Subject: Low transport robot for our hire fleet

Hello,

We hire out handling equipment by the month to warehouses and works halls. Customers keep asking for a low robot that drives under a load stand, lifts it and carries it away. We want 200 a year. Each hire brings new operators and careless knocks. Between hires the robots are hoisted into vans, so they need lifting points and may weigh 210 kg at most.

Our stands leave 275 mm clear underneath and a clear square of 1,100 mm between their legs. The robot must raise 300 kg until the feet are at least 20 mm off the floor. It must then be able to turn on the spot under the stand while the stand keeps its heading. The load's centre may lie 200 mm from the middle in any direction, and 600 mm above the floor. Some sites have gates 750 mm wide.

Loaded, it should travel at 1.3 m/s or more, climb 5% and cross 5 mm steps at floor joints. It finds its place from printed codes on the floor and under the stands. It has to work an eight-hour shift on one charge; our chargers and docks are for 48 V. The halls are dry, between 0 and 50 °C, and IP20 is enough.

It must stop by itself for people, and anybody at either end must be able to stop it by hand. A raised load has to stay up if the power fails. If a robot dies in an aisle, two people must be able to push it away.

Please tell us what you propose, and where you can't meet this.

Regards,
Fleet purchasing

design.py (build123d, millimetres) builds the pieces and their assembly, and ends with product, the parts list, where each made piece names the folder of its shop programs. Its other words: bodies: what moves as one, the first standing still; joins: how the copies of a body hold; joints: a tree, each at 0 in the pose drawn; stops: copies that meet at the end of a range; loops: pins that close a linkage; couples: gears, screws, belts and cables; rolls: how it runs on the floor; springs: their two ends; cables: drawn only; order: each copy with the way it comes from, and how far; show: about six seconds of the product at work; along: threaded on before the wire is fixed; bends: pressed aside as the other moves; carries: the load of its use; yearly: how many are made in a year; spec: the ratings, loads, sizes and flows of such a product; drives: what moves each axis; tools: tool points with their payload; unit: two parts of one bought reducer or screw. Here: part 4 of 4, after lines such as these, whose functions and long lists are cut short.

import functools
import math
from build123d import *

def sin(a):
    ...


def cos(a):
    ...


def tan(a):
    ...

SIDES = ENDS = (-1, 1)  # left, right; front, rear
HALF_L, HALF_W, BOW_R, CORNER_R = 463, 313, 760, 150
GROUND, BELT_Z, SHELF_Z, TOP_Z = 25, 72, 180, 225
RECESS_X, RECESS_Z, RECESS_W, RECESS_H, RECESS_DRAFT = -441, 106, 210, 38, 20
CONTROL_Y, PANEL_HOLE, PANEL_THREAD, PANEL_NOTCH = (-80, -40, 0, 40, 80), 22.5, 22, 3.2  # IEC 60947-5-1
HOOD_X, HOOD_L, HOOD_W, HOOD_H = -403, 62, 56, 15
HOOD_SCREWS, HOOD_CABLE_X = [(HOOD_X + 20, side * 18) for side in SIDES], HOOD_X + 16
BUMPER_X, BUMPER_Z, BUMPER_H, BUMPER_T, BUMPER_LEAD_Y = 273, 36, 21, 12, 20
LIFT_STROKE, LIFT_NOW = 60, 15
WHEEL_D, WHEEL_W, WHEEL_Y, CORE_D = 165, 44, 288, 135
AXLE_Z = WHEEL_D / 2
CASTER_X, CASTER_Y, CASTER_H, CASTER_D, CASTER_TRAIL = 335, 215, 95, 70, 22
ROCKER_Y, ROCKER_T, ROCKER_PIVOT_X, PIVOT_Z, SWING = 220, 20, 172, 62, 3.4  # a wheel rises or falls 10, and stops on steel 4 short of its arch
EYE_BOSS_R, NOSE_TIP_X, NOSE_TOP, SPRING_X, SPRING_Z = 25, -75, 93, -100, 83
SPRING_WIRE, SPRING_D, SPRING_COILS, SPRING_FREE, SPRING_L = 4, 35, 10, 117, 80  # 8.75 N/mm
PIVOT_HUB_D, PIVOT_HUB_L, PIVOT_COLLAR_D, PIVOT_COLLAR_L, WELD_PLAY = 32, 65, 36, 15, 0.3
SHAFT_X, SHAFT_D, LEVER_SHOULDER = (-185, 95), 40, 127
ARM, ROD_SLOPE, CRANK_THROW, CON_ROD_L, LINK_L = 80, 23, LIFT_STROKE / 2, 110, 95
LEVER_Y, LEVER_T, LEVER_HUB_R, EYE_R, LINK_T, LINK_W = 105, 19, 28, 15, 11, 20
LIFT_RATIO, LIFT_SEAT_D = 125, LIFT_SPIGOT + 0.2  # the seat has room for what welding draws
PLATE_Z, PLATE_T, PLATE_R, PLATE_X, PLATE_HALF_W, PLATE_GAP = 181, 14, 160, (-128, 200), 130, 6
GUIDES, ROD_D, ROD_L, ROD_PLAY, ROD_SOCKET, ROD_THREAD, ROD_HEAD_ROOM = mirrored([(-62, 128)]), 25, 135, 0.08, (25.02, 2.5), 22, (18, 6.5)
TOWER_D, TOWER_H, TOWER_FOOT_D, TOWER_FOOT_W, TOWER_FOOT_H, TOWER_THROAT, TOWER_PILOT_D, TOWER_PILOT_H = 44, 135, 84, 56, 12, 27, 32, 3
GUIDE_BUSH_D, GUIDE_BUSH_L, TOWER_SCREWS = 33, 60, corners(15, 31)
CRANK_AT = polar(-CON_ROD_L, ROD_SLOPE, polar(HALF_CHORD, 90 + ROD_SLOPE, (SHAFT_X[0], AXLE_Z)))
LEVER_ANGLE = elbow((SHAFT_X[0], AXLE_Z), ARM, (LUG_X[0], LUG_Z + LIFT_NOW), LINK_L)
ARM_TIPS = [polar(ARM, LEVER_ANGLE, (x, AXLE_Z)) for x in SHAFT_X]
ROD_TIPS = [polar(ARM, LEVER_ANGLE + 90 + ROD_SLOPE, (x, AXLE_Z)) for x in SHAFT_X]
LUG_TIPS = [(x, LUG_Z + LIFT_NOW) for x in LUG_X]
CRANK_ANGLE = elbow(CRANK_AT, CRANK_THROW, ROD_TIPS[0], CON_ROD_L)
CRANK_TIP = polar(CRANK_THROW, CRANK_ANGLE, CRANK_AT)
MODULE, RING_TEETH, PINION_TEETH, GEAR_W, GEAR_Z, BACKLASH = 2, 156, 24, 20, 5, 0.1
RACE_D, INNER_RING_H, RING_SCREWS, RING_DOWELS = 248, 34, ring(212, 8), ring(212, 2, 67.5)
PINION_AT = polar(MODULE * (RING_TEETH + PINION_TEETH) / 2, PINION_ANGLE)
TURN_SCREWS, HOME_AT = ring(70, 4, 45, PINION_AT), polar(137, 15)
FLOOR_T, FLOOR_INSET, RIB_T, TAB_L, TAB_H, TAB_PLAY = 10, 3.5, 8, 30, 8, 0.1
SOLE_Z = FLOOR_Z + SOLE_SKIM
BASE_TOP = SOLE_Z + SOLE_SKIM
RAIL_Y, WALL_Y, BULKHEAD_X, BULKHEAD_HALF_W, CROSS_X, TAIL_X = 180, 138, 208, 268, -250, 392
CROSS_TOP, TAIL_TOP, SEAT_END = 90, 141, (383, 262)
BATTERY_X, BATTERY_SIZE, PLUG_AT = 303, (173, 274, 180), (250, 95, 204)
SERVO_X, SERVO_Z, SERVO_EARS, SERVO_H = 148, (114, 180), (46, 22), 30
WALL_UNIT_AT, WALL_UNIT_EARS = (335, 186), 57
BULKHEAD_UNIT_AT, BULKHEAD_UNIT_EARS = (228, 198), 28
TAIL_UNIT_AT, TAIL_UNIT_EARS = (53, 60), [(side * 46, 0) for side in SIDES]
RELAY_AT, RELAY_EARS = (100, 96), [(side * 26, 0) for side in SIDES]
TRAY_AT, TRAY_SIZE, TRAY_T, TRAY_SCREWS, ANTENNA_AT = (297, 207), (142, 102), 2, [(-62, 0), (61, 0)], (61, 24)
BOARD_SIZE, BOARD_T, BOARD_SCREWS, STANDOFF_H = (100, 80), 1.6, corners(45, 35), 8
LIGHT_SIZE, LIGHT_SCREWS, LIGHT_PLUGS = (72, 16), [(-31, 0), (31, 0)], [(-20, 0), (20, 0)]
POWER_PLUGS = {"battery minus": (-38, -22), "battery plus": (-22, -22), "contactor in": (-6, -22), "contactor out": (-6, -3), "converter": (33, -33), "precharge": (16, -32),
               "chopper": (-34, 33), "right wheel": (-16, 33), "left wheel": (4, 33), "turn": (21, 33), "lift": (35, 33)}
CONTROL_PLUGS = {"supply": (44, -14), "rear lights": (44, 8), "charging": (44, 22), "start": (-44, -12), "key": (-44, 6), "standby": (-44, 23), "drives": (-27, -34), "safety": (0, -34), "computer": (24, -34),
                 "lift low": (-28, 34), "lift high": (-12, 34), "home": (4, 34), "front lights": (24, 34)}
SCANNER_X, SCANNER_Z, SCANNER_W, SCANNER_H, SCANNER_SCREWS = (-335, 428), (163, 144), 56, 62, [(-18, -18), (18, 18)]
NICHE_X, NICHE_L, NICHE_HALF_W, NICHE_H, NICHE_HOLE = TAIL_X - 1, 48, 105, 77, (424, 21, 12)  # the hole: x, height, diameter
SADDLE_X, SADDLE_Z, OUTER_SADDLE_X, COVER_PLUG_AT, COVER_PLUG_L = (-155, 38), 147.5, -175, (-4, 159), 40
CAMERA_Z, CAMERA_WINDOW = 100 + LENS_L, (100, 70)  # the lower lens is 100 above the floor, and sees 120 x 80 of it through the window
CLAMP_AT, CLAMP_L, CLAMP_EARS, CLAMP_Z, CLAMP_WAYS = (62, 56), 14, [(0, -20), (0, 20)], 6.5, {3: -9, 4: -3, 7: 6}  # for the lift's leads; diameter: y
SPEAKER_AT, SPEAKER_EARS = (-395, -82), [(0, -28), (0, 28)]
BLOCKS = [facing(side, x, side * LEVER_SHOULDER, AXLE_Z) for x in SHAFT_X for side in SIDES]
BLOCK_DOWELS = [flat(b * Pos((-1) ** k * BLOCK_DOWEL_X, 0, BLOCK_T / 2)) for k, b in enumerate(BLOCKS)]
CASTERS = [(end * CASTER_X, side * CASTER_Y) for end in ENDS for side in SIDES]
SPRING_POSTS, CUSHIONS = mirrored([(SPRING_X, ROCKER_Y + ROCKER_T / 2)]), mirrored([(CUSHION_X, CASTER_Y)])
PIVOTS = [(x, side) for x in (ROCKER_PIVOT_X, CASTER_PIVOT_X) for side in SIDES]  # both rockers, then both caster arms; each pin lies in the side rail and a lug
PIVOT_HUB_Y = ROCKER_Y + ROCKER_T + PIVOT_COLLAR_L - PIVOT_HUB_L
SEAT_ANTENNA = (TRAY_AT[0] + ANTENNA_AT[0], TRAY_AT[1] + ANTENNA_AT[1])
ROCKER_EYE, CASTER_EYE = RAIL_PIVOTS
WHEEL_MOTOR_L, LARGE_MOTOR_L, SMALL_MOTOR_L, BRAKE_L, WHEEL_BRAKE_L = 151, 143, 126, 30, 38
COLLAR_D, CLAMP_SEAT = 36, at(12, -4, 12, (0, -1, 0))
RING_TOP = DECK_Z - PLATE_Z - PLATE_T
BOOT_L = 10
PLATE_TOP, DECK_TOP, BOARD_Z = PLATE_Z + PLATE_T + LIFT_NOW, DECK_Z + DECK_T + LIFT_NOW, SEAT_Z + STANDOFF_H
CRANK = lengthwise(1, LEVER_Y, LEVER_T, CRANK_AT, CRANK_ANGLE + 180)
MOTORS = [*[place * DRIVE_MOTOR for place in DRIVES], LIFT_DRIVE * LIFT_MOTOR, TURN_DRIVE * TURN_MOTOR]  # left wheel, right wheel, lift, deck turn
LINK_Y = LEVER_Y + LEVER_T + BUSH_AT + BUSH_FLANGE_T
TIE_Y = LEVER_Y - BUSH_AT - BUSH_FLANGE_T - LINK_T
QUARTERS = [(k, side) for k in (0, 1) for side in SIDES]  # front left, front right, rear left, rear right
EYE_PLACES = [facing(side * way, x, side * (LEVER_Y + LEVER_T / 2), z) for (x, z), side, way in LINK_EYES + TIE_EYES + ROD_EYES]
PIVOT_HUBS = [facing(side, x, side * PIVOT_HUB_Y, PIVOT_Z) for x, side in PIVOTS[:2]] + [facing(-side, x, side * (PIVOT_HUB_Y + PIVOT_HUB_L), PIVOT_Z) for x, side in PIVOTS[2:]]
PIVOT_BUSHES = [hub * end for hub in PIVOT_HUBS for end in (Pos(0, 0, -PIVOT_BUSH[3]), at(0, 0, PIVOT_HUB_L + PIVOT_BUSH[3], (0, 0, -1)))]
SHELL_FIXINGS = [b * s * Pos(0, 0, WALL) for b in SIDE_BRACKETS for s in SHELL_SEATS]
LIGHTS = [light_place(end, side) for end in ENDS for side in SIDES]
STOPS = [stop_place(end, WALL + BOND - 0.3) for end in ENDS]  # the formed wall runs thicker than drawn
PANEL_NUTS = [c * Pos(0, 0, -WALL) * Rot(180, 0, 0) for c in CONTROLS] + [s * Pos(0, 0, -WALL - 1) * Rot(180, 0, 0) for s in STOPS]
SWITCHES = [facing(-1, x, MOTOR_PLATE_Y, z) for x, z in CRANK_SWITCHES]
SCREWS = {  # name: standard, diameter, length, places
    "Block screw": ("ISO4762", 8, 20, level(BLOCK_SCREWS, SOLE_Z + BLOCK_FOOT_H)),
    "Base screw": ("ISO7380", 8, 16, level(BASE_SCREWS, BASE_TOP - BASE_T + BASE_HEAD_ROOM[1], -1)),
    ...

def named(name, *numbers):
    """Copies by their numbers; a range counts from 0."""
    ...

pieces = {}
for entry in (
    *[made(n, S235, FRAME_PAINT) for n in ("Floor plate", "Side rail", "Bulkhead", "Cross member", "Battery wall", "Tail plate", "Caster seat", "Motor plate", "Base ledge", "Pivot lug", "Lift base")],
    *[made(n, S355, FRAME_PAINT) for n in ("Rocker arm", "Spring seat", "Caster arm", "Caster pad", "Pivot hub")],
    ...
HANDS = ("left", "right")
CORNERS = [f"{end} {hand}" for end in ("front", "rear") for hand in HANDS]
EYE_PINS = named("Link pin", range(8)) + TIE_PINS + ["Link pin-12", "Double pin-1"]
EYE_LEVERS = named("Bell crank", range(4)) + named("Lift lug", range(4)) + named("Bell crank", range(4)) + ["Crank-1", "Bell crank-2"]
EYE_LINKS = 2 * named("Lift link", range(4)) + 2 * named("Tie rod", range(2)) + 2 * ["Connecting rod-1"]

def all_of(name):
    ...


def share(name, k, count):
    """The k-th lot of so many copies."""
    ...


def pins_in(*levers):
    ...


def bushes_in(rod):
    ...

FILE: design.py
# The four drives: name, the body that carries it, the joint on its output, ratio, motor, rotor, reducer, input, output
UNITS = [(f"{hand} drive", f"{hand} rocker", f"{hand} wheel", 16, *[f"{n}-{k + 1}" for n in ("Wheel motor", "Wheel rotor", "Drive reducer", "Drive input", "Drive output")]) for k, hand in enumerate(HANDS)]
UNITS += [("lift drive", "frame", "lift crank", LIFT_RATIO, "Large motor-1", "Large rotor-1", "Lift reducer-1", "Lift input-1", "Lift output-1"),
          ("turn drive", "lift", "turn pinion", 25, "Small motor-1", "Small rotor-1", "Turn reducer-1", "Turn input-1", "Turn output-1")]

bodies = {"frame": ["Floor plate-1"], **{f"{unit[0]} rotor": [unit[5], unit[7], *named("Hub clamp screw", k + 1)] for k, unit in enumerate(UNITS)}}
for k, hand in enumerate(HANDS):
    bodies[f"{hand} rocker"] = [f"{n}-{k + 1}" for n in ("Rocker arm", "Spring seat", "Pivot hub", "Wheel motor", "Drive reducer")] + share("Pivot bush", k, 2) + share("Drive screw", k, 6) + share("Motor screw", k, 4)
    bodies[f"{hand} caster arm"] = [f"{n}-{k + 1}" for n in ("Caster arm", "Caster pad", "Caster plate")] + [f"Pivot hub-{k + 3}"] + share("Pivot bush", k + 2, 2) + share("Caster screw", k, 4)
    bodies[f"{hand} wheel"] = [f"{n}-{k + 1}" for n in ("Drive output", "Wheel core", "Tyre", "Hub cap")] + share("Wheel screw", k, 8) + share("Hub cap screw", k, 8)
    bodies[f"{hand} tie rod"] = [f"Tie rod-{k + 1}", *bushes_in(f"Tie rod-{k + 1}")]
for k, corner in enumerate(CORNERS):
    bodies[f"{corner} fork"], bodies[f"{corner} caster wheel"] = [f"Caster fork-{k + 1}"], [f"Caster wheel-{k + 1}"]
    bodies[f"{corner} link"] = [f"Lift link-{k + 1}", *bushes_in(f"Lift link-{k + 1}")]
for k, end in enumerate(("front", "rear")):
    bodies[f"{end} lever"] = [f"Lever shaft-{k + 1}", *[c for n in ("Bell crank", "Lever key", "Bearing inner ring") for c in share(n, k, 2)], *pins_in(*share("Bell crank", k, 2))]
bodies["crank"] = ["Lift output-1", "Crank-1", "Dowel-10", *all_of("Crank screw"), *pins_in("Crank-1")]
bodies["connecting rod"] = ["Connecting rod-1", *bushes_in("Connecting rod-1")]
bodies["lift"] = ["Lift plate-1", "Lift band-1", "Small motor-1", "Turn reducer-1", *share("Motor screw", 3, 4), "Pinion guard-1", "Slewing inner ring-1", "Home switch-1", "Code camera-2", *named("Camera screw", 3, 4), *named("Dowel", 5, 6), *named("Guide rod", 1, 2), *named("Lift lug", range(4)),
                  "Lead clamp-2", *named("Lead clamp screw", 3, 4), *pins_in(*named("Lift lug", range(4))), *[c for n in ("Lug screw", "Guide rod screw", "Turn drive screw", "Ring screw", "Guard screw") for c in all_of(n)]]
bodies["pinion"] = ["Turn output-1", "Pinion-1", "Pinion washer-1", *all_of("Pinion screw")]
bodies["deck"] = ["Slewing gear ring-1", "Dowel-7", "Deck-1", "Deck mat-1", *named("Eye pad", range(4)), *named("End inset", 1, 2), *named("Side inset", 1, 2), *all_of("Deck screw"), "Crate-1"]

LENSES = [f"{hand} {end} lens-1" for end in ("front", "rear") for hand in ("Left", "Right")]
joins = [[copy, "Floor plate-1", "weld"] for copy in (*named("Side rail", 1, 2), *named("Battery wall", 1, 2), *named("Pivot lug", range(4)), "Bulkhead-1", "Cross member-1", "Tail plate-1", "Motor plate-1")]
joins += [[a, b, "weld"] for a, b in (("Motor plate-1", "Cross member-1"), ("Cross member-1", "Base ledge-5"), ("Motor plate-1", "Base ledge-5"))]
for k in (1, 2):
    joins += [[f"{a}-{k}", b, "weld"] for a, b in (("Side rail", "Bulkhead-1"), ("Side rail", "Cross member-1"), ("Battery wall", "Bulkhead-1"), ("Battery wall", "Tail plate-1"),
                                                   ("Caster seat", "Bulkhead-1"), ("Caster seat", f"Battery wall-{k}"), ("Caster pad", f"Caster arm-{k}"), ("Spring seat", f"Rocker arm-{k}"),
                                                   ("Pivot hub", f"Rocker arm-{k}"), ("Caster arm", f"Pivot hub-{k + 2}"), ("Side rail", f"Base ledge-{k}"), ("Side rail", f"Base ledge-{k + 2}"))]
    joins += [[f"Guide bush-{k}", f"Guide tower-{k}", "press"], [f"Tyre-{k}", f"Wheel core-{k}", "overmould"], [f"Bumper-{k}", f"Skirt-{k}", "glue"], [f"End inset-{k}", "Deck-1", "glue"], [f"Side inset-{k}", "Deck-1", "glue"]]
joins += [[f"Dowel-{k + 1}", seat, "press"] for k, seat in enumerate(["Lift base-1"] * len(BLOCK_DOWELS) + ["Lift plate-1"] * len(RING_DOWELS) + ["Slewing gear ring-1", "Base ledge-2", "Base ledge-4", "Crank-1"])]
for k in range(8):
    joins += [[f"Pivot bush-{k + 1}", f"Pivot hub-{k // 2 + 1}", "press"], [f"Standoff-{k + 1}", f"Board tray-{k // 4 + 1}", "press"]]  # the standoffs are clinched
for k in range(4):
    joins += [[f"Bearing outer ring-{k + 1}", f"Bearing block-{k + 1}", "press"], [f"Bearing inner ring-{k + 1}", f"Lever shaft-{k // 2 + 1}", "press"]]
    joins += [[f"{n}-{k + 1}", f"Lever shaft-{k // 2 + 1}", "press"] for n in ("Bell crank", "Lever key")] + [[LENSES[k], "Front fascia-1" if k < 2 else "Rear fascia-1", "glue"], [f"Eye pad-{k + 1}", "Deck-1", "glue"]]
for k in range(len(EYE_PLACES)):
    joins += [[f"Bush-{k + 1}", EYE_LINKS[k], "press"], [f"Pin clip-{k + 1}", EYE_PINS[k], "snap"]] + [[EYE_PINS[k], EYE_LEVERS[k], "press"]] * (k < 13)
joins += [["Lift band-1", "Lift plate-1", "glue"], ["Camera pane-1", "Lift base-1", "glue"]]
joins += [["Deck mat-1", "Deck-1", "glue"], ["Front fascia-1", "Front shell-1", "glue"], ["Rear fascia-1", "Rear shell-1", "glue"], ["Obstacle camera-1", "Camera hood-1", "glue"],
          ["Battery pad-1", "Battery strap-1", "glue"], ["Crate-1", "Deck mat-1", "rests"]]
joins += [[f"Charging contact-{k}", "Charging block-1", "press"] for k in (1, 2)]  # moulded into their block as sold
joins += [["Battery plug-1", "Battery-1", "press"]]  # its contact springs latch it, and a hand pulls it out
joins += [[unit[7], unit[5], "clamp"] for unit in UNITS]

UP, DOWN, ACROSS = [0, 0, 1], [0, 0, -1], [0, 1, 0]


def hinge(name, on, moves, point, axis=ACROSS, **more):
    return {"name": name, "type": "hinge", "on": on, "moves": moves, "at": list(point), "axis": axis, **more}


def eye(point, y):
    return [point[0], y, point[1]]


CRANK_DOWN = CRANK_ANGLE - ROD_SLOPE  # both ends of the half turn are dead centres
joints, stops, loops, springs = [], [], [], []
for k, (hand, side) in enumerate(zip(HANDS, SIDES)):
    rocker, arm, n, y = f"{hand} rocker", f"{hand} caster arm", k + 1, side * (PIVOT_HUB_Y + PIVOT_HUB_L / 2)
    joints += [hinge(rocker, "frame", rocker, eye(ROCKER_EYE, y), range=[-SWING, SWING], holds_by="load"),  # the floor sets both
               hinge(arm, "frame", arm, eye(CASTER_EYE, y), range=[0, SWING], holds_by="load"),
               hinge(f"{hand} wheel", rocker, f"{hand} wheel", (0, side * WHEEL_Y, AXLE_Z))]
    stops += [{"joint": joint, "at": angle, "between": pair} for joint, angle, pair in (
        (rocker, -SWING, [f"Rocker arm-{n}", f"Rocker buffer-{n}"]), (rocker, SWING, [f"Spring seat-{n}", f"Spring post-{n}"]),
        (arm, 0, [f"Caster arm-{n}", f"Rocker buffer-{n + 2}"]), (arm, SWING, [f"Caster arm-{n}", "Floor plate-1"]))]
    springs += [{"copy": f"Rocker spring-{n}", "from": ["frame", [*SPRING_POSTS[k], SPRING_Z + SPRING_L]], "to": [rocker, [*SPRING_POSTS[k], SPRING_Z]]}]
for k, (corner, (x, y)) in enumerate(zip(CORNERS, CASTERS)):
    joints += [hinge(f"{corner} swivel", f"{HANDS[k]} caster arm" if k < 2 else "frame", f"{corner} fork", (x, y, 80), UP),
               hinge(f"{corner} caster", f"{corner} fork", f"{corner} caster wheel", (x + CASTER_TRAIL, y, CASTER_D / 2))]
joints += [hinge("lift crank", "frame", "crank", eye(CRANK_AT, LEVER_Y), range=[CRANK_DOWN, CRANK_DOWN + 180]),
           hinge("connecting rod", "crank", "connecting rod", eye(CRANK_TIP, LINK_Y + LINK_T / 2)),
           *[hinge(f"{end} lever", "frame", f"{end} lever", (x, 0, AXLE_Z)) for end, x in zip(("front", "rear"), SHAFT_X)],
           {"name": "lift", "type": "slide", "on": "frame", "moves": "lift", "at": [GUIDES[0][0], 0, SOLE_Z + TOWER_H - GUIDE_BUSH_L / 2], "axis": UP},  # the linkage gives it 60 mm
           hinge("deck turn", "lift", "deck", (0, 0, PLATE_TOP + RING_TOP / 2), UP),
           hinge("turn pinion", "lift", "pinion", (*PINION_AT, PLATE_TOP), UP)]
joints += [hinge(f"{unit[0]} rotor", unit[1], f"{unit[0]} rotor", place.position) for unit, place in zip(UNITS, MOTORS)]
loops += [{"between": ["connecting rod", "front lever"], "at": eye(ROD_TIPS[0], LINK_Y + LINK_T / 2), "axis": ACROSS}]
for hand, side in zip(HANDS, SIDES):
    joints += [hinge(f"{hand} tie rod", "front lever", f"{hand} tie rod", eye(ROD_TIPS[0], side * (TIE_Y + LINK_T / 2)))]
    loops += [{"between": [f"{hand} tie rod", "rear lever"], "at": eye(ROD_TIPS[1], side * (TIE_Y + LINK_T / 2)), "axis": ACROSS}]
for corner, (k, side) in zip(CORNERS, QUARTERS):
    joints += [hinge(f"{corner} link", f"{corner.split()[0]} lever", f"{corner} link", eye(ARM_TIPS[k], side * (LINK_Y + LINK_T / 2)))]
    loops += [{"between": [f"{corner} link", "lift"], "at": eye(LUG_TIPS[k], side * (LINK_Y + LINK_T / 2)), "axis": ACROSS}]


# ---- Order of assembly
def put(what, way=None, travel=260):
    return {"put": [what] if isinstance(what, str) else what, **({"from": list(way), "travel": travel} if way else {})}


def along(what, *path):
    return {"put": [what] if isinstance(what, str) else what, "path": [list(move) for move in path]}


def group(name, *steps):
    return {"group": name, "steps": list(steps)}


def axis_of(place, sign=1):
    return [round(sign * v, 5) for v in place.z_axis.direction]


def fasten(name, chosen=None, clear=3):
    """A step for each way that these screws go in."""
    _, _, length, places = SCREWS[name]
    ways = {}
    for k in chosen or range(len(places)):
        ways.setdefault(tuple(axis_of(places[k])), []).extend(named(name, k + 1))
    return [put(names, way, length + clear) for way, names in ways.items()]


def geared(k):
    """A motor goes onto its reducer, on the bench."""
    name, _, _, _, motor, shaft, *reducer = UNITS[k]
    return group(name, put(reducer), put([motor, shaft], axis_of(MOTORS[k], -1), 40), *fasten("Motor screw", range(4 * k, 4 * k + 4)),
                 put(named("Hub clamp screw", k + 1), axis_of(MOTORS[k] * CLAMP_SEAT), 60))


def pinned(lever, *first):
    """A lever with its pins pressed in, flat on the anvil."""
    pins = {EYE_PINS[k]: axis_of(EYE_PLACES[k]) for k, copy in enumerate(EYE_LEVERS) if copy == lever}
    return group(lever, put(lever), *first, *[put(pin, way, 60) for pin, way in pins.items()])


def mounted_bearing(k):
    name = f"bearing {k + 1}"
    return [group(name, put(f"Bearing block-{k + 1}"), put([f"Bearing outer ring-{k + 1}", f"Bearing inner ring-{k + 1}"], axis_of(BLOCKS[k], -1), 30)), put(f"@{name}", axis_of(BLOCKS[k]), 30)]


def pivoted(k, arm, pad, way):
    """An arm is welded up, gets its bushes, goes between rail and lug, and is pinned."""
    out = (0, PIVOTS[k][1], 0)
    return [group(arm, put(arm), put(pad, way, 30), put(f"Pivot hub-{k + 1}", axis_of(PIVOT_HUBS[k]), 70), *[put(f"Pivot bush-{n + 1}", axis_of(PIVOT_BUSHES[n], -1), 20) for n in (2 * k, 2 * k + 1)]),
            put(f"@{arm}", UP), put(f"Pivot pin-{k + 1}", out, 110), put(f"Pin keeper-{k + 1}", UP, 20), *fasten("Keeper screw", range(2 * k, 2 * k + 2))]


def hung(rod):
    """A rod gets its bushes, goes onto its pins and is clipped."""
    eyes = [k for k, copy in enumerate(EYE_LINKS) if copy == rod]
    place = EYE_PLACES[eyes[0]]
    return [group(rod, put(rod), put(bushes_in(rod), axis_of(place, -1), 20)), put(f"@{rod}", axis_of(place), 20), put([f"Pin clip-{k + 1}" for k in eyes], UP, 25)]


def tucked(*grommets):
    return {"put": list(grommets), "in_place": "opened"}


def lit(k):
    end = ENDS[k // 2]
    return [put(LENSES[k], (-end, 0, 0), 40), put(f"Light board-{k + 1}", axis_of(LIGHTS[k], -1), 20), put(share("Tapping screw", k, 2), axis_of(LIGHTS[k], -1), 12)]


order = [put("Floor plate-1"), put("Bulkhead-1", UP), put("Cross member-1", UP), put(named("Side rail", 1, 2), UP), put(named("Base ledge", range(5)) + named("Pivot lug", range(4)), UP),
         put("Motor plate-1", UP), put(named("Battery wall", 1, 2), UP), put("Tail plate-1", UP),
         *[put(f"Caster seat-{k + 1}", (0, side, 0), 130) for k, side in enumerate(SIDES)], put(named("Rocker buffer", range(4)) + named("Caster spring", 1, 2), UP, 20),
         put(named("Dowel", 8, 9), DOWN, 20), group("base", put("Lift base-1"), put(named("Dowel", range(4)), UP, 20), put("Camera pane-1", UP, 20)), put("@base", DOWN, 30), *fasten("Base screw"),
         tucked(*named("Harness grommet", 1, 2), *named("Drive lead grommet", 1, 2), "Motor lead grommet-1"),
         put(named("Cable saddle", range(4)) + named("Cover plug", 1, 2), UP), *fasten("Harness screw", [*range(4), *range(5, 9)], clear=30),
         put(["Camera bridge-1", "Lead clamp-1"], UP), *fasten("Stand screw", range(2, 4)), *fasten("Lead clamp screw", range(2)), put("Code camera-1", UP), *fasten("Camera screw", range(2)),
         geared(2), along("@lift drive", (0, -35, 0), (0, 0, 200)), *fasten("Lift drive screw"), *[put(f"Lift limit switch-{k}", (0, -1, 0), 15) for k in (1, 2)],
         pinned("Crank-1", put("Dowel-10", axis_of(CRANK), 20)), put("@Crank-1", ACROSS, 25), *fasten("Crank screw")]
for k in (0, 1):
    steps = [put(f"Lever shaft-{k + 1}"), put(share("Lever key", k, 2), (cos(LEVER_ANGLE), 0, sin(LEVER_ANGLE)), 15)]
    for n, side in zip((2 * k + 1, 2 * k + 2), SIDES):
        steps += [pinned(f"Bell crank-{n}"), put(f"@Bell crank-{n}", (0, side, 0), 60), *mounted_bearing(n - 1)]
    order += [group(f"lever {k + 1}", *steps), put(f"@lever {k + 1}", UP), *fasten("Block screw", range(4 * k, 4 * k + 4))]
for k in (1, 2):
    order += [group(f"tower {k}", put(f"Guide tower-{k}"), put(f"Guide bush-{k}", UP, 70)), put(f"@tower {k}", UP)]
order += [*fasten("Tower screw"), *hung("Tie rod-1"), *hung("Tie rod-2"), *hung("Connecting rod-1"), put("Crank guard-1", (-1, 0, 0), 10), *fasten("Crank guard screw")]
for k, side in enumerate(SIDES):
    n, out = k + 1, (0, side, 0)
    order += [*pivoted(k + 2, f"Caster arm-{n}", f"Caster pad-{n}", DOWN), *pivoted(k, f"Rocker arm-{n}", f"Spring seat-{n}", (-1, 0, 0)),
              put(f"Spring post-{n}", UP, 60), *fasten("Post screw", [k]), put(f"Rocker spring-{n}", UP, 90), put(f"Spring cap-{n}", UP, 40), *fasten("Spring screw", [k]),
              geared(k), put(f"@{HANDS[k]} drive", out), *fasten("Drive screw", range(6 * k, 6 * k + 6)),
              group(f"wheel {n}", put(f"Wheel core-{n}"), {"put": [f"Tyre-{n}"], "in_place": "poured"}), put(f"@wheel {n}", out, 60), *fasten("Wheel screw", range(8 * k, 8 * k + 8)),
              put(f"Hub cap-{n}", out, 20), *fasten("Hub cap screw", range(8 * k, 8 * k + 8))]
order += [put([f"Caster {part}-{k + 1}" for part in ("plate", "fork", "wheel")], DOWN, 100) for k in range(4)] + [put(all_of("Caster screw"), DOWN, 120)]
order += [put("Cable saddle-5", UP), *fasten("Harness screw", [4], clear=30)]
order += [group("lift", put("Lift plate-1"), put(named("Dowel", 5, 6), UP, 20), put("Lift band-1", UP, 60), *[step for lug in named("Lift lug", range(4)) for step in (pinned(lug), put(f"@{lug}", DOWN, 20))], *fasten("Lug screw"),
                put(named("Guide rod", 1, 2), DOWN, 20), *fasten("Guide rod screw"),
                geared(3), put("@turn drive", DOWN, 60), *fasten("Turn drive screw"),
                group("slewing ring", put(["Slewing gear ring-1", "Slewing inner ring-1"]), put("Dowel-7", UP, 20)),  # the anvil stands under the gear ring, so the balls take no press force
                put("@slewing ring", UP, 60), *fasten("Ring screw"), put("Pinion-1", UP, 60), put("Pinion washer-1", UP, 20), *fasten("Pinion screw"),
                put("Pinion guard-1", UP, 60), *fasten("Guard screw"), put("Home switch-1", DOWN, 25), put(["Code camera-2", "Lead clamp-2"], DOWN, 20), *fasten("Camera screw", range(2, 4)),
                *fasten("Lead clamp screw", range(2, 4))),
          put("@lift", UP), *[step for rod in named("Lift link", range(4)) for step in hung(rod)]]
for k, (side, controller) in enumerate(zip(SIDES, ("Controller board-1", "Power board-1"))):
    order += [along(share("Servo drive", k, 2), (0, 0, 10), (0, side * 120, 0)), *fasten("Servo drive screw", range(8 * k, 8 * k + 8)),
              group(f"tray {k + 1}", put(f"Board tray-{k + 1}"), put(share("Standoff", k, 4), DOWN, 12)), put(f"@tray {k + 1}", UP), *fasten("Tray screw", range(2 * k, 2 * k + 2)),
              put(controller, UP), *fasten("Board screw", range(4 * k, 4 * k + 4))]
order += [put(named("Side bracket", range(4)) + named("End bracket", range(4)) + named("Fascia stay", range(4)), UP), *fasten("Bracket screw", clear=120),
          put("Navigation computer-1", (0, -1, 0), 150), put("Converter-1", ACROSS, 150), put(["Safety controller-1", "Contactor-1"], UP), put(["Charging block-1", *named("Charging contact", 1, 2)], (1, 0, 0), 80),
          put(["Charge relay-1", "Standby battery-1", "Brake chopper-1"], (1, 0, 0), 80), put("Speaker-1", UP), *fasten("Unit screw"),
          put(named("Antenna", 1, 2), UP),
          group("front scanner", put("Scanner stand-1"), put("Laser scanner-1", UP, 20), *fasten("Scanner screw", range(2))), put("@front scanner", UP), *fasten("Stand screw", range(2)),
          group("rear scanner", put("Scanner shelf-1"), tucked("Scanner lead grommet-1"), put("Laser scanner-2", UP, 20), *fasten("Scanner screw", range(2, 4))), put("@rear scanner", UP), *fasten("Shelf screw"),
          put("Battery-1", UP), along("Battery plug-1", (0, 15, 0), (0, 0, 80)), group("strap", put("Battery strap-1"), put("Battery pad-1", DOWN, 20)), put("@strap", UP, 40), *fasten("Strap screw"),
          *[put(f"Arch trim-{k + 1}", (0, side, 0), 80) for k, side in enumerate(SIDES)], *fasten("Trim screw")]
for k, end in enumerate(ENDS):
    order += [group(f"skirt {k + 1}", put(f"Skirt-{k + 1}"), put(f"Bumper-{k + 1}", (end, 0, 0))), put(f"@skirt {k + 1}", (end, 0, 0), 400)]
order += [*fasten("Skirt screw"),
          group("front cover", put("Front shell-1"), put("Front fascia-1", (1, 0, 0), 150), *lit(0), *lit(1),
                put("Emergency stop button-1", axis_of(STOPS[0]), 50),
                put([*named("Push button", 1, 2), "Key switch-1", "Service port-1", "Charge socket-1"], (-1, 0, 0), 60), *[put(f"Panel nut-{k + 1}", axis_of(place), 36) for k, place in enumerate(PANEL_NUTS[:-1])],
                group("hood", put("Camera hood-1"), put("Obstacle camera-1", DOWN, 20)), put("@hood", UP, 30), put(named("Tapping screw", 9, 10), DOWN, 12)),
          put("@front cover", UP),
          group("rear cover", put("Rear shell-1"), put("Rear fascia-1", (-1, 0, 0), 150), *lit(2), *lit(3),
                put("Emergency stop button-2", axis_of(STOPS[1]), 50), put("Panel nut-7", axis_of(PANEL_NUTS[-1]), 36)),
          put("@rear cover", (1, 0, 0), 500),
          *[put(share("Shell washer", k, 2), axis_of(SHELL_FIXINGS[2 * k]), 10) for k in range(4)], *fasten("Shell screw"), put("Top cover-1", UP, 60), *fasten("Cover screw"),
          group("deck", put("Deck-1"), put("Deck mat-1", UP, 20), put(named("End inset", 1, 2) + named("Side inset", 1, 2) + named("Eye pad", range(4)), UP, 20)), put("@deck", UP, 40), *fasten("Deck screw"), put("Crate-1", UP, 40)]


# ---- Electrics
# 48 V battery rail: battery (36 Ah, 60 A fuse, BMS) -> battery plug (75 A) -> 10 mm2 -> studs of the power board; 4 A on average, 63 A for seconds with all drives at their peak.
#   The key switch's first pole closes the battery's enable loop through two signal pins; with the key off, every rail but the standby one is dead.
#   The other two pins carry CAN: the BMS reports charge, current and temperature, and opens or closes its charge port on command.
# 48 V drive rail: power board -> contactor (100 A; precharged by the board's relay and resistor, whose coil lead lies behind the 5 A fuse) -> fuses -> four servo drives and the brake chopper.
#   Wheels: 26 A at peak, 30 A fuse, XT60, 4 mm2. Lift and deck turn: 5 A at peak, 15 A fuse, XT30, 2.5 mm2. The chopper, wired like these, takes the braking energy that the battery doesn't.
# 24 V rail, 6 A: power board (5 A fuse) -> converter -> controller board -> computer, safety controller, lights, switches, charge relay, standby battery and the drives' logic.
# 24 V brake rail, 1.5 A: from the 24 V rail through two relay contacts of the safety controller in series -> the drives' brake supply. No drive can hold a brake open without it.
# 24 V standby rail, 0.9 A: standby battery -> the key's third pole -> the release inputs of the two wheel drives only.
#   With the key at brake release the battery is off and both wheel brakes are open, so that a dead robot can be pushed; the lift stays braked.
# 5 V and 3.3 V: made on the controller board. Cameras and speaker are fed by the computer's ports, the scanners by the safety controller.
# Motors: left and right wheel (upper drives), lift (lower left), deck turn (lower right); one hybrid cable each carries phases, 24 V brake and encoder.
# CAN with 24 V, halt, safe torque off, brake rail and release: controller board -> left drives -> right drives; CAN goes on to the battery, and from the board to the computer and the safety controller.
# Stop circuit: both stop buttons on two channels, both bumpers, both scanners' field outputs, the charge socket's pilot, both wheels' encoder outputs and the reset button -> safety controller.
#   Every stop is of category 1: the halt line opens and the motors brake at 1.5 m/s2, in 1 s and 0.75 m from full speed; backwards at 1 m/s2, in 1.3 s and 0.85 m from 1.3 m/s, the most that the safety controller allows there.
#   The fields are switched by the wheels' speed and held until even a skid's time is over, 2.5 s forwards and 3.7 s in reverse, as locked wheels read as standing.
#   They allow for a skid down 5% at a friction of 0.4 and 0.3 s of delay: 2.2 m ahead and 2.7 m behind at full speed, from the bumper or from the foremost point of a carried stand.
#   A stop button or a bumper then drops the contactor too, until reset is pressed. The computer stays on.
# Inputs of the controller board: two lift limit switches, home switch, start button, the key's second pole (manual), the volts on the charging pads.
# Its outputs: the charge relay; front and rear lights, two boards in a chain each; the last board's second socket stays free.
# All leads of the front cover part at two plugs on the rails, under the top cover.
# The lift's three leads hang in one loop between a clamp under the lift plate and one on the lift's base; it bends to R65 with the deck down and R95 with it up.
# Charging, 15 A in 4 mm2 behind the battery's 20 A charge fuse: front socket -> the plug's charge poles; rear pads -> charge relay -> the same poles.
#   The pads are dead until the board reads the dock's test voltage on them and closes the relay. A plug in the front socket keeps the relay open and the drives off.
def cable(d, finish, *route):
    """A cable through corner points (x, y, z) on the frame or (x, y, z, body); each corner is rounded."""
    spots, owners = [Vector(*p[:3]) for p in route], [p[3] if len(p) > 3 else "frame" for p in route]
    legs = [b - a for a, b in zip(spots, spots[1:])]
    wants = [0, *[4.5 * d * tan(a.get_angle(b) / 2) for a, b in zip(legs, legs[1:])], 0]
    room = [min(1, 0.95 * leg.length / max(a + b, 1e-6)) for leg, a, b in zip(legs, wants, wants[1:])]
    through = [(owners[0], spots[0], legs[0])]
    for k in range(1, len(legs)):
        cut = wants[k] * min(room[k - 1], room[k])
        through += [(owners[k], spots[k] - legs[k - 1].normalized() * cut, legs[k - 1]), (owners[k], spots[k] + legs[k].normalized() * cut, legs[k])]
    through.append((owners[-1], spots[-1], legs[-1]))
    return {"d": d, "finish": f"{finish} rubber", "through": [[body, [round(v, 2) for v in p], [round(v, 4) for v in way.normalized()]] for body, p, way in through]}


def twin(d, apart, *route):
    """A red and a black wire side by side, each so far (x, y, z) from the route."""
    return [cable(d, colour, *[[v + s * w for v, w in zip(p, apart)] for p in route]) for s, colour in zip(SIDES, ("black", "red"))]


def looped(d, finish, above, below):
    """A lead of the lift: to the upper clamp, round the loop, and on from the lower clamp."""
    x, y, top, foot = CLAMP_AT[0], CLAMP_AT[1] + CLAMP_WAYS[d], PLATE_Z + LIFT_NOW - CLAMP_Z, BASE_TOP + CLAMP_Z
    upper = cable(d, finish, *[(*p, "lift") for p in (*above, (x + 32, y, top), (x - LOOP_LEG, y, top))])
    return {**upper, "through": upper["through"] + cable(d, finish, (x - LOOP_LEG, y, foot), (x + 32, y, foot), *below)["through"]}

def plug(name, z=BOARD_Z + BOARD_T, dx=0, dy=0):
    """A point on, or above, a plug of the power board (right) or the controller board (left)."""
    side, (u, v) = (1, POWER_PLUGS[name]) if name in POWER_PLUGS else (-1, CONTROL_PLUGS[name])
    return TRAY_AT[0] + u + dx, side * TRAY_AT[1] + v + dy, z


def rise(name, z, dx=0, dy=0):
    return [plug(name, dx=dx, dy=dy), plug(name, z, dx, dy)]


def lane(k, *xs, side=-1):
    """Points of the k-th lane of the harness inside a side rail."""
    return [(x, side * (156 + 7 * (k % 3)), 130 + 7 * (k // 3)) for x in xs]


def behind(x, z):
    """Across the robot behind the battery, from right to left."""
    return [(385, 200, z + 6), (x, 160, z), (x, -160, z), (385, -200, z + 6)]


def servo_plug(side, k, x):
    return [(x, side * 252, SERVO_Z[k]), (x, side * (RAIL_Y + RIB_T + SERVO_H + 5), SERVO_Z[k])]


def lead(place, *points):
    return [tuple((place * Pos(*p)).position) for p in points]


def light_plug(k, n):
    return lead(LIGHTS[k], (*LIGHT_PLUGS[n], 0), (*LIGHT_PLUGS[n], -22 if k > 1 else -15))


def to_computer(k, n):
    y, z = -161 - 9 * (n % 3), 160 + 8 * (n // 3)
    return [*lane(k, 222), (258, y, z), (WALL_UNIT_AT[0] - 54, y, z)]


def to_safety(k, y):
    return [*lane(k, 238), (238, y, min(146, lane(k, 0)[0][2])), (238, y, TERMINALS)]


def parted(d, finish, before, k, after, side=-1):
    """A lead of the front cover, in two lengths: to the cover plug, and on from it."""
    near, far = (lane(k, COVER_PLUG_AT[0] + way * COVER_PLUG_L / 2, side=side) for way in ENDS)
    return [cable(d, finish, *before, *lane(k, -340, side=side), *near), cable(d, finish, *far, *after)]


def from_control(n, z):
    y = CONTROL_Y[n]
    return [(RECESS_X + 30, y, RECESS_Z), (-394 + 4 * n, y, RECESS_Z), (-394 + 4 * n, y - 10, z), (-388 + 4 * n, -158, z)]


def from_drive(side, k, x):
    return servo_plug(side, k, x)[::-1]


LOOP_LEG, PLATE_UNDER = 90, PLATE_Z + LIFT_NOW
POWER_X, BUS_X, MOTOR_X, MOTOR_Y = SERVO_X - 20, SERVO_X + 15, SERVO_X - 46, RAIL_Y + RIB_T + 16
PLUG_END, COMPUTER_BACK, TERMINALS = PLUG_AT[1] + 32, WALL_UNIT_AT[0] + 54, BULKHEAD_UNIT_AT[1] - 30
NICHE_Z, TAIL_PLUG = TAIL_TOP + NICHE_HOLE[1], (TAIL_X + RIB_T + 13, TAIL_UNIT_AT[0] + 46, TAIL_UNIT_AT[1] + 12)
cables = [
    # battery, contactor and converter
    *[cable(7, colour, (PLUG_AT[0] + 9 * s, PLUG_END, PLUG_AT[2]), (PLUG_AT[0] + 9 * s, 178, PLUG_AT[2]), *rise(f"battery {pole}", 158)[::-1]) for s, colour, pole in zip(SIDES, ("black", "red"), ("minus", "plus"))],
    cable(7, "red", (268, 218, 198), (296, 218, 198), *rise("contactor in", 160)[::-1]),
    cable(7, "red", (268, 238, 198), (304, 238, 198), *rise("contactor out", 156)[::-1]),
    cable(4, "red", *rise("converter", 130), (335, 162, 143), (335, 162, 154)),
    cable(4, "red", (372, 162, 154), (372, 162, 130), (405, 160, 122), (428, 130, 122), (428, -130, 122), (400, -180, 130), (365, -205, 140), *rise("supply", 140)[::-1]),
    # drive rail
    *twin(3.5, (0, 0, 1.8), *rise("chopper", 134), (300, 244, 134), (345, 212, 130), (392, 200, 128), (TAIL_PLUG[0], 150, TAIL_PLUG[2]), TAIL_PLUG),
    *twin(4, (1.5, 1.5, 0), *rise("right wheel", 152), (250, 252, 152), (196, 252, 152), *servo_plug(1, 1, POWER_X)),
    *twin(3.5, (1.3, 1.3, 0), *rise("turn", 142), (290, 252, 140), (196, 252, 134), *servo_plug(1, 0, POWER_X)),
    *twin(4, (0, 0, 2), *rise("left wheel", 152), (345, 207, 149), *behind(418, 134), (320, -219, 149), (250, -250, 152), (196, -252, 152), *servo_plug(-1, 1, POWER_X)),
    *twin(3.5, (0, 0, 1.8), *rise("lift", 142), (350, 200, 142), *behind(410, 132), (320, -212, 142), (250, -246, 136), (196, -252, 132), *servo_plug(-1, 0, POWER_X)),
    # motors
    *[cable(7, "orange", (0, side * MOTOR_Y, AXLE_Z + 38, f"{hand} rocker"), (0, side * MOTOR_Y, 140, f"{hand} rocker"), (-22, side * MOTOR_Y, 205), (40, side * MOTOR_Y, 208), (68, side * MOTOR_Y, SERVO_Z[1]), (MOTOR_X, side * MOTOR_Y, SERVO_Z[1]))
      for hand, side in zip(HANDS, SIDES)],
    cable(7, "orange", (MOTOR_X, -MOTOR_Y, SERVO_Z[0]), (66, -MOTOR_Y, SERVO_Z[0]), (50, -197.5, 150), (-250, -197.5, 150), (CRANK_AT[0], -175, 168), (CRANK_AT[0], -130, CRANK_AT[1] + 35), *lead(MOTORS[2], (0, 35, -22))),
    looped(7, "orange", lead(MOTORS[3], (-8, 33, 26 - SMALL_MOTOR_L), (-38, 33, 26 - SMALL_MOTOR_L)),
           [(199, 62, 43), (199, 164, 48), (120, 164, 60), (66, 162, 118), (66, MOTOR_Y + 3, SERVO_Z[0] + 2), (MOTOR_X, MOTOR_Y, SERVO_Z[0])]),
    # CAN bus
    cable(6, "purple", *rise("drives", 140), (190, -240, 138), *servo_plug(-1, 0, BUS_X)),
    *[cable(6, "purple", *from_drive(side, 0, BUS_X + 4), *servo_plug(side, 1, BUS_X + 4)) for side in SIDES],
    cable(6, "purple", *from_drive(1, 1, BUS_X - 3), (196, 240, 158), (310, 232, 162), (350, 198, 152), *behind(426, 132), (310, -226, 156), (250, -238, 158), (196, -240, 158), *servo_plug(-1, 1, BUS_X - 3)),
    cable(3, "purple", *from_drive(1, 0, BUS_X - 3), (196, 234, 140), (236, 232, 142), (PLUG_AT[0], 190, 160), (PLUG_AT[0], 165, 200), (PLUG_AT[0], PLUG_END, 200)),
    cable(4, "grey", *rise("computer", 140), (360, -212, 160), (408, -182, 160), (408, -178, 208), (COMPUTER_BACK, -178, 208)),
    cable(6, "grey", *rise("safety", 146), (250, -244, 146), (250, -244, TERMINALS)),
    # stop circuit
    *parted(4, "yellow", [*lead(STOPS[0], (-10, 0, -28), (-30, 0, -28)), (-392, -172, 160)], 12, to_safety(12, -212)),
    cable(4, "yellow", *lead(STOPS[1], (0, -10, -28), (0, -34, -28)), (408, 180, 142), (404, 140, 130), (404, -160, 130), (385, -200, 146), (310, -210, 164), (256, -216, 152), (256, -216, TERMINALS)),
    *parted(3, "grey", [(RECESS_X + 22, CONTROL_Y[4] - 6, RECESS_Z), (-400, CONTROL_Y[4] - 6, RECESS_Z), (-400, 50, 160), (-400, -163, 165)], 16, to_safety(16, -240)),
    cable(3, "green", (BUS_X, -223, SERVO_Z[1] - 4), (BUS_X, -246, SERVO_Z[1] - 4), (190, -246, 150), (244, -246, 146), (244, -246, TERMINALS)),
    cable(3, "green", (BUS_X, 223, SERVO_Z[1] - 4), (BUS_X, 246, SERVO_Z[1] - 4), (190, 234, 150), (310, 226, 154), (350, 192, 146), *behind(426, 122), (310, -216, 156), (256, -232, 150), (256, -232, TERMINALS)),
    cable(4, "black", (BOOT_L - HALF_L, BUMPER_LEAD_Y, 46), (-432, BUMPER_LEAD_Y, 46), (-428, -60, 72), (-408, -150, 80), (-385, -158, 137), (-290, -158, 137), *lane(3, -250), *to_safety(3, -219)),
    cable(4, "black", (HALF_L - BOOT_L, -BUMPER_LEAD_Y, 46), (439, -BUMPER_LEAD_Y, 46), (436, -95, 62), (412, -170, 112), (385, -212, 150), (310, -222, 162), (250, -228, 150), (250, -228, TERMINALS)),
    *parted(4, "grey", from_control(1, 151), 13, to_safety(13, -226)),
    cable(3, "yellow", (SCANNER_X[0] - 10, -SCANNER_W / 2, 170), (SCANNER_X[0] - 10, -156, 170), *lane(6, -300), *to_safety(6, -233)),
    cable(3, "yellow", (NICHE_HOLE[0] + 2.2, -SCANNER_W / 2, NICHE_Z), (NICHE_HOLE[0] + 2.2, -135, NICHE_Z), (390, -216, 156), (310, -232, 156), (250, -236, 150), (250, -236, TERMINALS)),
    cable(3, "yellow", (236, 228, 178), (236, 228, 164), (290, 205, 160), *behind(410, 122), (300, -206, 156), (250, -212, 152), (250, -212, TERMINALS)),
    cable(3, "yellow", *rise("precharge", 134), (345, 192, 134), *behind(418, 122), (300, -215, 152), (250, -220, 148), (250, -220, TERMINALS)),
    # switches and lights
    *parted(4, "grey", from_control(0, 144), 10, [*lane(10, 232), (236, -219, 140), *rise("start", 140)[::-1]]),
    *parted(4, "grey", from_control(2, 144), 11, [*lane(11, 232), *rise("key", 151)[::-1]]),
    cable(4, "blue", (TAIL_PLUG[0], -TAIL_PLUG[1], TAIL_PLUG[2]), (TAIL_PLUG[0], -150, TAIL_PLUG[2]), (392, -196, 124), (345, -196, 136), *rise("standby", 136)[::-1]),
    *parted(3, "blue", [(RECESS_X + 30, 5, RECESS_Z), (-390, 5, RECESS_Z), (-390, 15, 140), (-390, 156, 151)], 9, [*lane(9, 226, side=1), (228, 160, 208), (PLUG_AT[0], 156, 208), (PLUG_AT[0], PLUG_END, 208)], 1),
    cable(3, "black", *lead(SWITCHES[0], (0, 0, 22), (0, 0, 42)), (-260, 20, 112), (-258, -156, 130), *lane(2, -220, 240), *rise("lift low", 132)[::-1]),
    cable(3, "black", *lead(SWITCHES[1], (0, 0, 22), (0, 0, 40)), (-378, 38, 128), (-378, -125, 128), (-368, -156, 137), *lane(4, -340, 250), *rise("lift high", 137)[::-1]),
    looped(3, "black", [(*HOME_AT, PLATE_UNDER - 22), (*HOME_AT, PLATE_UNDER - 36), (108, 42, PLATE_UNDER - 36)], [(190, 47, 40), (194, -150, 38), (194, -163, 70), *lane(7, 194, 260), *rise("home", 144)[::-1]]),
    *parted(4, "white", [*light_plug(0, 0), (-385, -168, 125)], 9, [*lane(9, 240), (280, -178, 146), *rise("front lights", 146)[::-1]]),
    cable(4, "white", *light_plug(0, 1), (-385, -190, 98), (-412, -140, 84), (-412, 140, 84), (-385, 190, 98), *light_plug(1, 0)[::-1]),
    cable(4, "white", *rise("rear lights", 136), (372, -212, 136), *light_plug(2, 0)[::-1]),
    cable(4, "white", *light_plug(2, 1), (385, -205, 170), (418, -160, 140), (434, -120, 130), (434, 120, 130), (418, 160, 140), (385, 205, 150), *light_plug(3, 0)[::-1]),
    # scanners, cameras, speaker, service port and antennas
    cable(5, "green", (SCANNER_X[0], -SCANNER_W / 2, 170), (SCANNER_X[0], -170, 170), *lane(8, -290), *to_computer(8, 4)),
    cable(5, "green", (NICHE_HOLE[0] - 1.9, -SCANNER_W / 2, NICHE_Z), (NICHE_HOLE[0] - 1.9, -165, NICHE_Z), (COMPUTER_BACK, -165, NICHE_Z)),
    *parted(3, "grey", [(HOOD_X - 11, 0, SHELF_Z + 8), (HOOD_CABLE_X, 0, SHELF_Z + 8), (HOOD_CABLE_X, 0, 164), (-380, -156, 165)], 15, to_computer(15, 3)),
    cable(4, "green", (0, -27, CAMERA_Z + 24), (0, -52, CAMERA_Z + 24), (50, -56, CAMERA_Z + 10), (55, -56, 40), (198, -60, 40), (198, -163, 42), *lane(1, 198), *to_computer(1, 1)),
    looped(4, "green", [(0, -27, PLATE_UNDER - 24), (0, -50, PLATE_UNDER - 24), (100, -50, PLATE_UNDER - 12), (118, 20, PLATE_UNDER - 6), (114, 53, PLATE_UNDER - CLAMP_Z)],
           [(200, 53, 40), (202, -156, 38), *lane(0, 200), *to_computer(0, 2)]),
    cable(3, "grey", (SPEAKER_AT[0], SPEAKER_AT[1] - 15, 51), (SPEAKER_AT[0], -135, 60), (-390, -163, 137), *lane(5, -340), *to_computer(5, 0)),
    *parted(4, "green", from_control(3, 155), 14, to_computer(14, 5)),
    cable(3, "black", (SEAT_ANTENNA[0] + 8, -SEAT_ANTENNA[1] + 0, 122), (385, -222, 122), (404, -190, 150), (404, -170, 168), (COMPUTER_BACK, -170, 168)),
    cable(3, "black", (SEAT_ANTENNA[0] + 8, SEAT_ANTENNA[1], 122), (385, 222, 122), (420, 160, 116), (420, -160, 116), (412, -162, 208), (COMPUTER_BACK, -162, 208)),
    # charging
    cable(4, "red", (418, 46, RELAY_AT[1]), (418, RELAY_AT[0] - 19, RELAY_AT[1])),
    cable(4, "red", (418, RELAY_AT[0] + 19, RELAY_AT[1]), (418, 160, RELAY_AT[1]), (384, 182, 120), (372, 180, 208), (PLUG_AT[0] + 16, 180, 208), (PLUG_AT[0] + 15.5, PLUG_END, 208)),
    cable(4, "black", (436, 46, RELAY_AT[1]), (436, 135, RELAY_AT[1]), (420, 172, 100), (380, 186, 116), (368, 185, 200), (PLUG_AT[0] + 16, 184, 200), (PLUG_AT[0] + 15.5, PLUG_END, 200)),
    cable(4, "grey", (412, RELAY_AT[0], RELAY_AT[1] + 15), (412, RELAY_AT[0] - 4, 115), (406, 60, 115), (406, -160, 115), (372, -185, 140), *rise("charging", 140)[::-1]),
    *[part for colour, k, dy, z in (("red", 13, 0, 208), ("black", 14, 6, 200))
      for part in parted(4, colour, [(RECESS_X + 22, CONTROL_Y[4] + dy, RECESS_Z), (-396, CONTROL_Y[4] + dy, RECESS_Z), (-396, 120 + dy, 150), (-396, 163 + dy, 158)], k,
                         [*lane(k, 234, side=1), (234, 163 + dy, z), (PLUG_AT[0] - 15.5, PLUG_END, z)], 1)],
]

product = {
    "name": "Under-ride lifting warehouse robot (AMR), 300 kg",
    "yearly": 200,
    "pieces": pieces,
    "bodies": bodies,
    "joins": joins,
    "joints": joints,
    "stops": stops,
    "loops": loops,
    "springs": springs,
    "bends": [[f"Caster spring-{k}", f"Caster arm-{k}"] for k in (1, 2)],
    "couples": [{"follows": "turn pinion", "drive": "deck turn", "ratio": -RING_TEETH / PINION_TEETH, "between": ["Pinion-1", "Slewing gear ring-1"]},
                *[{"follows": f"{unit[0]} rotor", "drive": unit[2], "ratio": unit[3], "between": list(unit[7:]), "unit": True} for unit in UNITS]],
    "drives": [*[{"joint": f"{hand} wheel", "by": list(UNITS[k][4:6]), "rated": 19, "peak": 55, "speed": 1040, "brake": True} for k, hand in enumerate(HANDS)],
               {"joint": "lift crank", "by": list(UNITS[2][4:6]), "rated": 140, "peak": 230, "speed": 36, "brake": True},  # 1.27 N m x 125 x 0.88; the drive limits the peak
               {"joint": "deck turn", "by": list(UNITS[3][4:6]), "rated": 80, "peak": 200, "speed": 45, "brake": True}],
    "tools": [{"on": "Deck-1", "at": [0, 0, DECK_TOP], "payload_kg": 300}],
    "rolls": {"along": [-1, 0, 0], "wheels": [*[[f"{hand} wheel", f"Tyre-{k + 1}"] for k, hand in enumerate(HANDS)], *[[f"{corner} caster", f"Caster wheel-{k + 1}"] for k, corner in enumerate(CORNERS)]]},
    "carries": [{"on": ["Deck mat-1"], "newtons": 2950}],
    "cables": cables,
    "order": order,
    "show": [{"move": {"lift crank": CRANK_DOWN}, "seconds": 0.6}, {"move": {"roll": 500}, "seconds": 1.3}, {"move": {"lift crank": CRANK_DOWN + 180}, "seconds": 1.2}, {"move": {"deck turn": 180}, "seconds": 1.6},
             {"move": {"roll": 0}, "seconds": 1.2}, {"move": {"lift crank": 0}, "seconds": 0.8}],
    "spec": {"size": [950, 650, None], "grams": 184500, "volts": 48, "watts": 190, "ip": 20, "run_hours": 8, "celsius": [0, 50]},
}
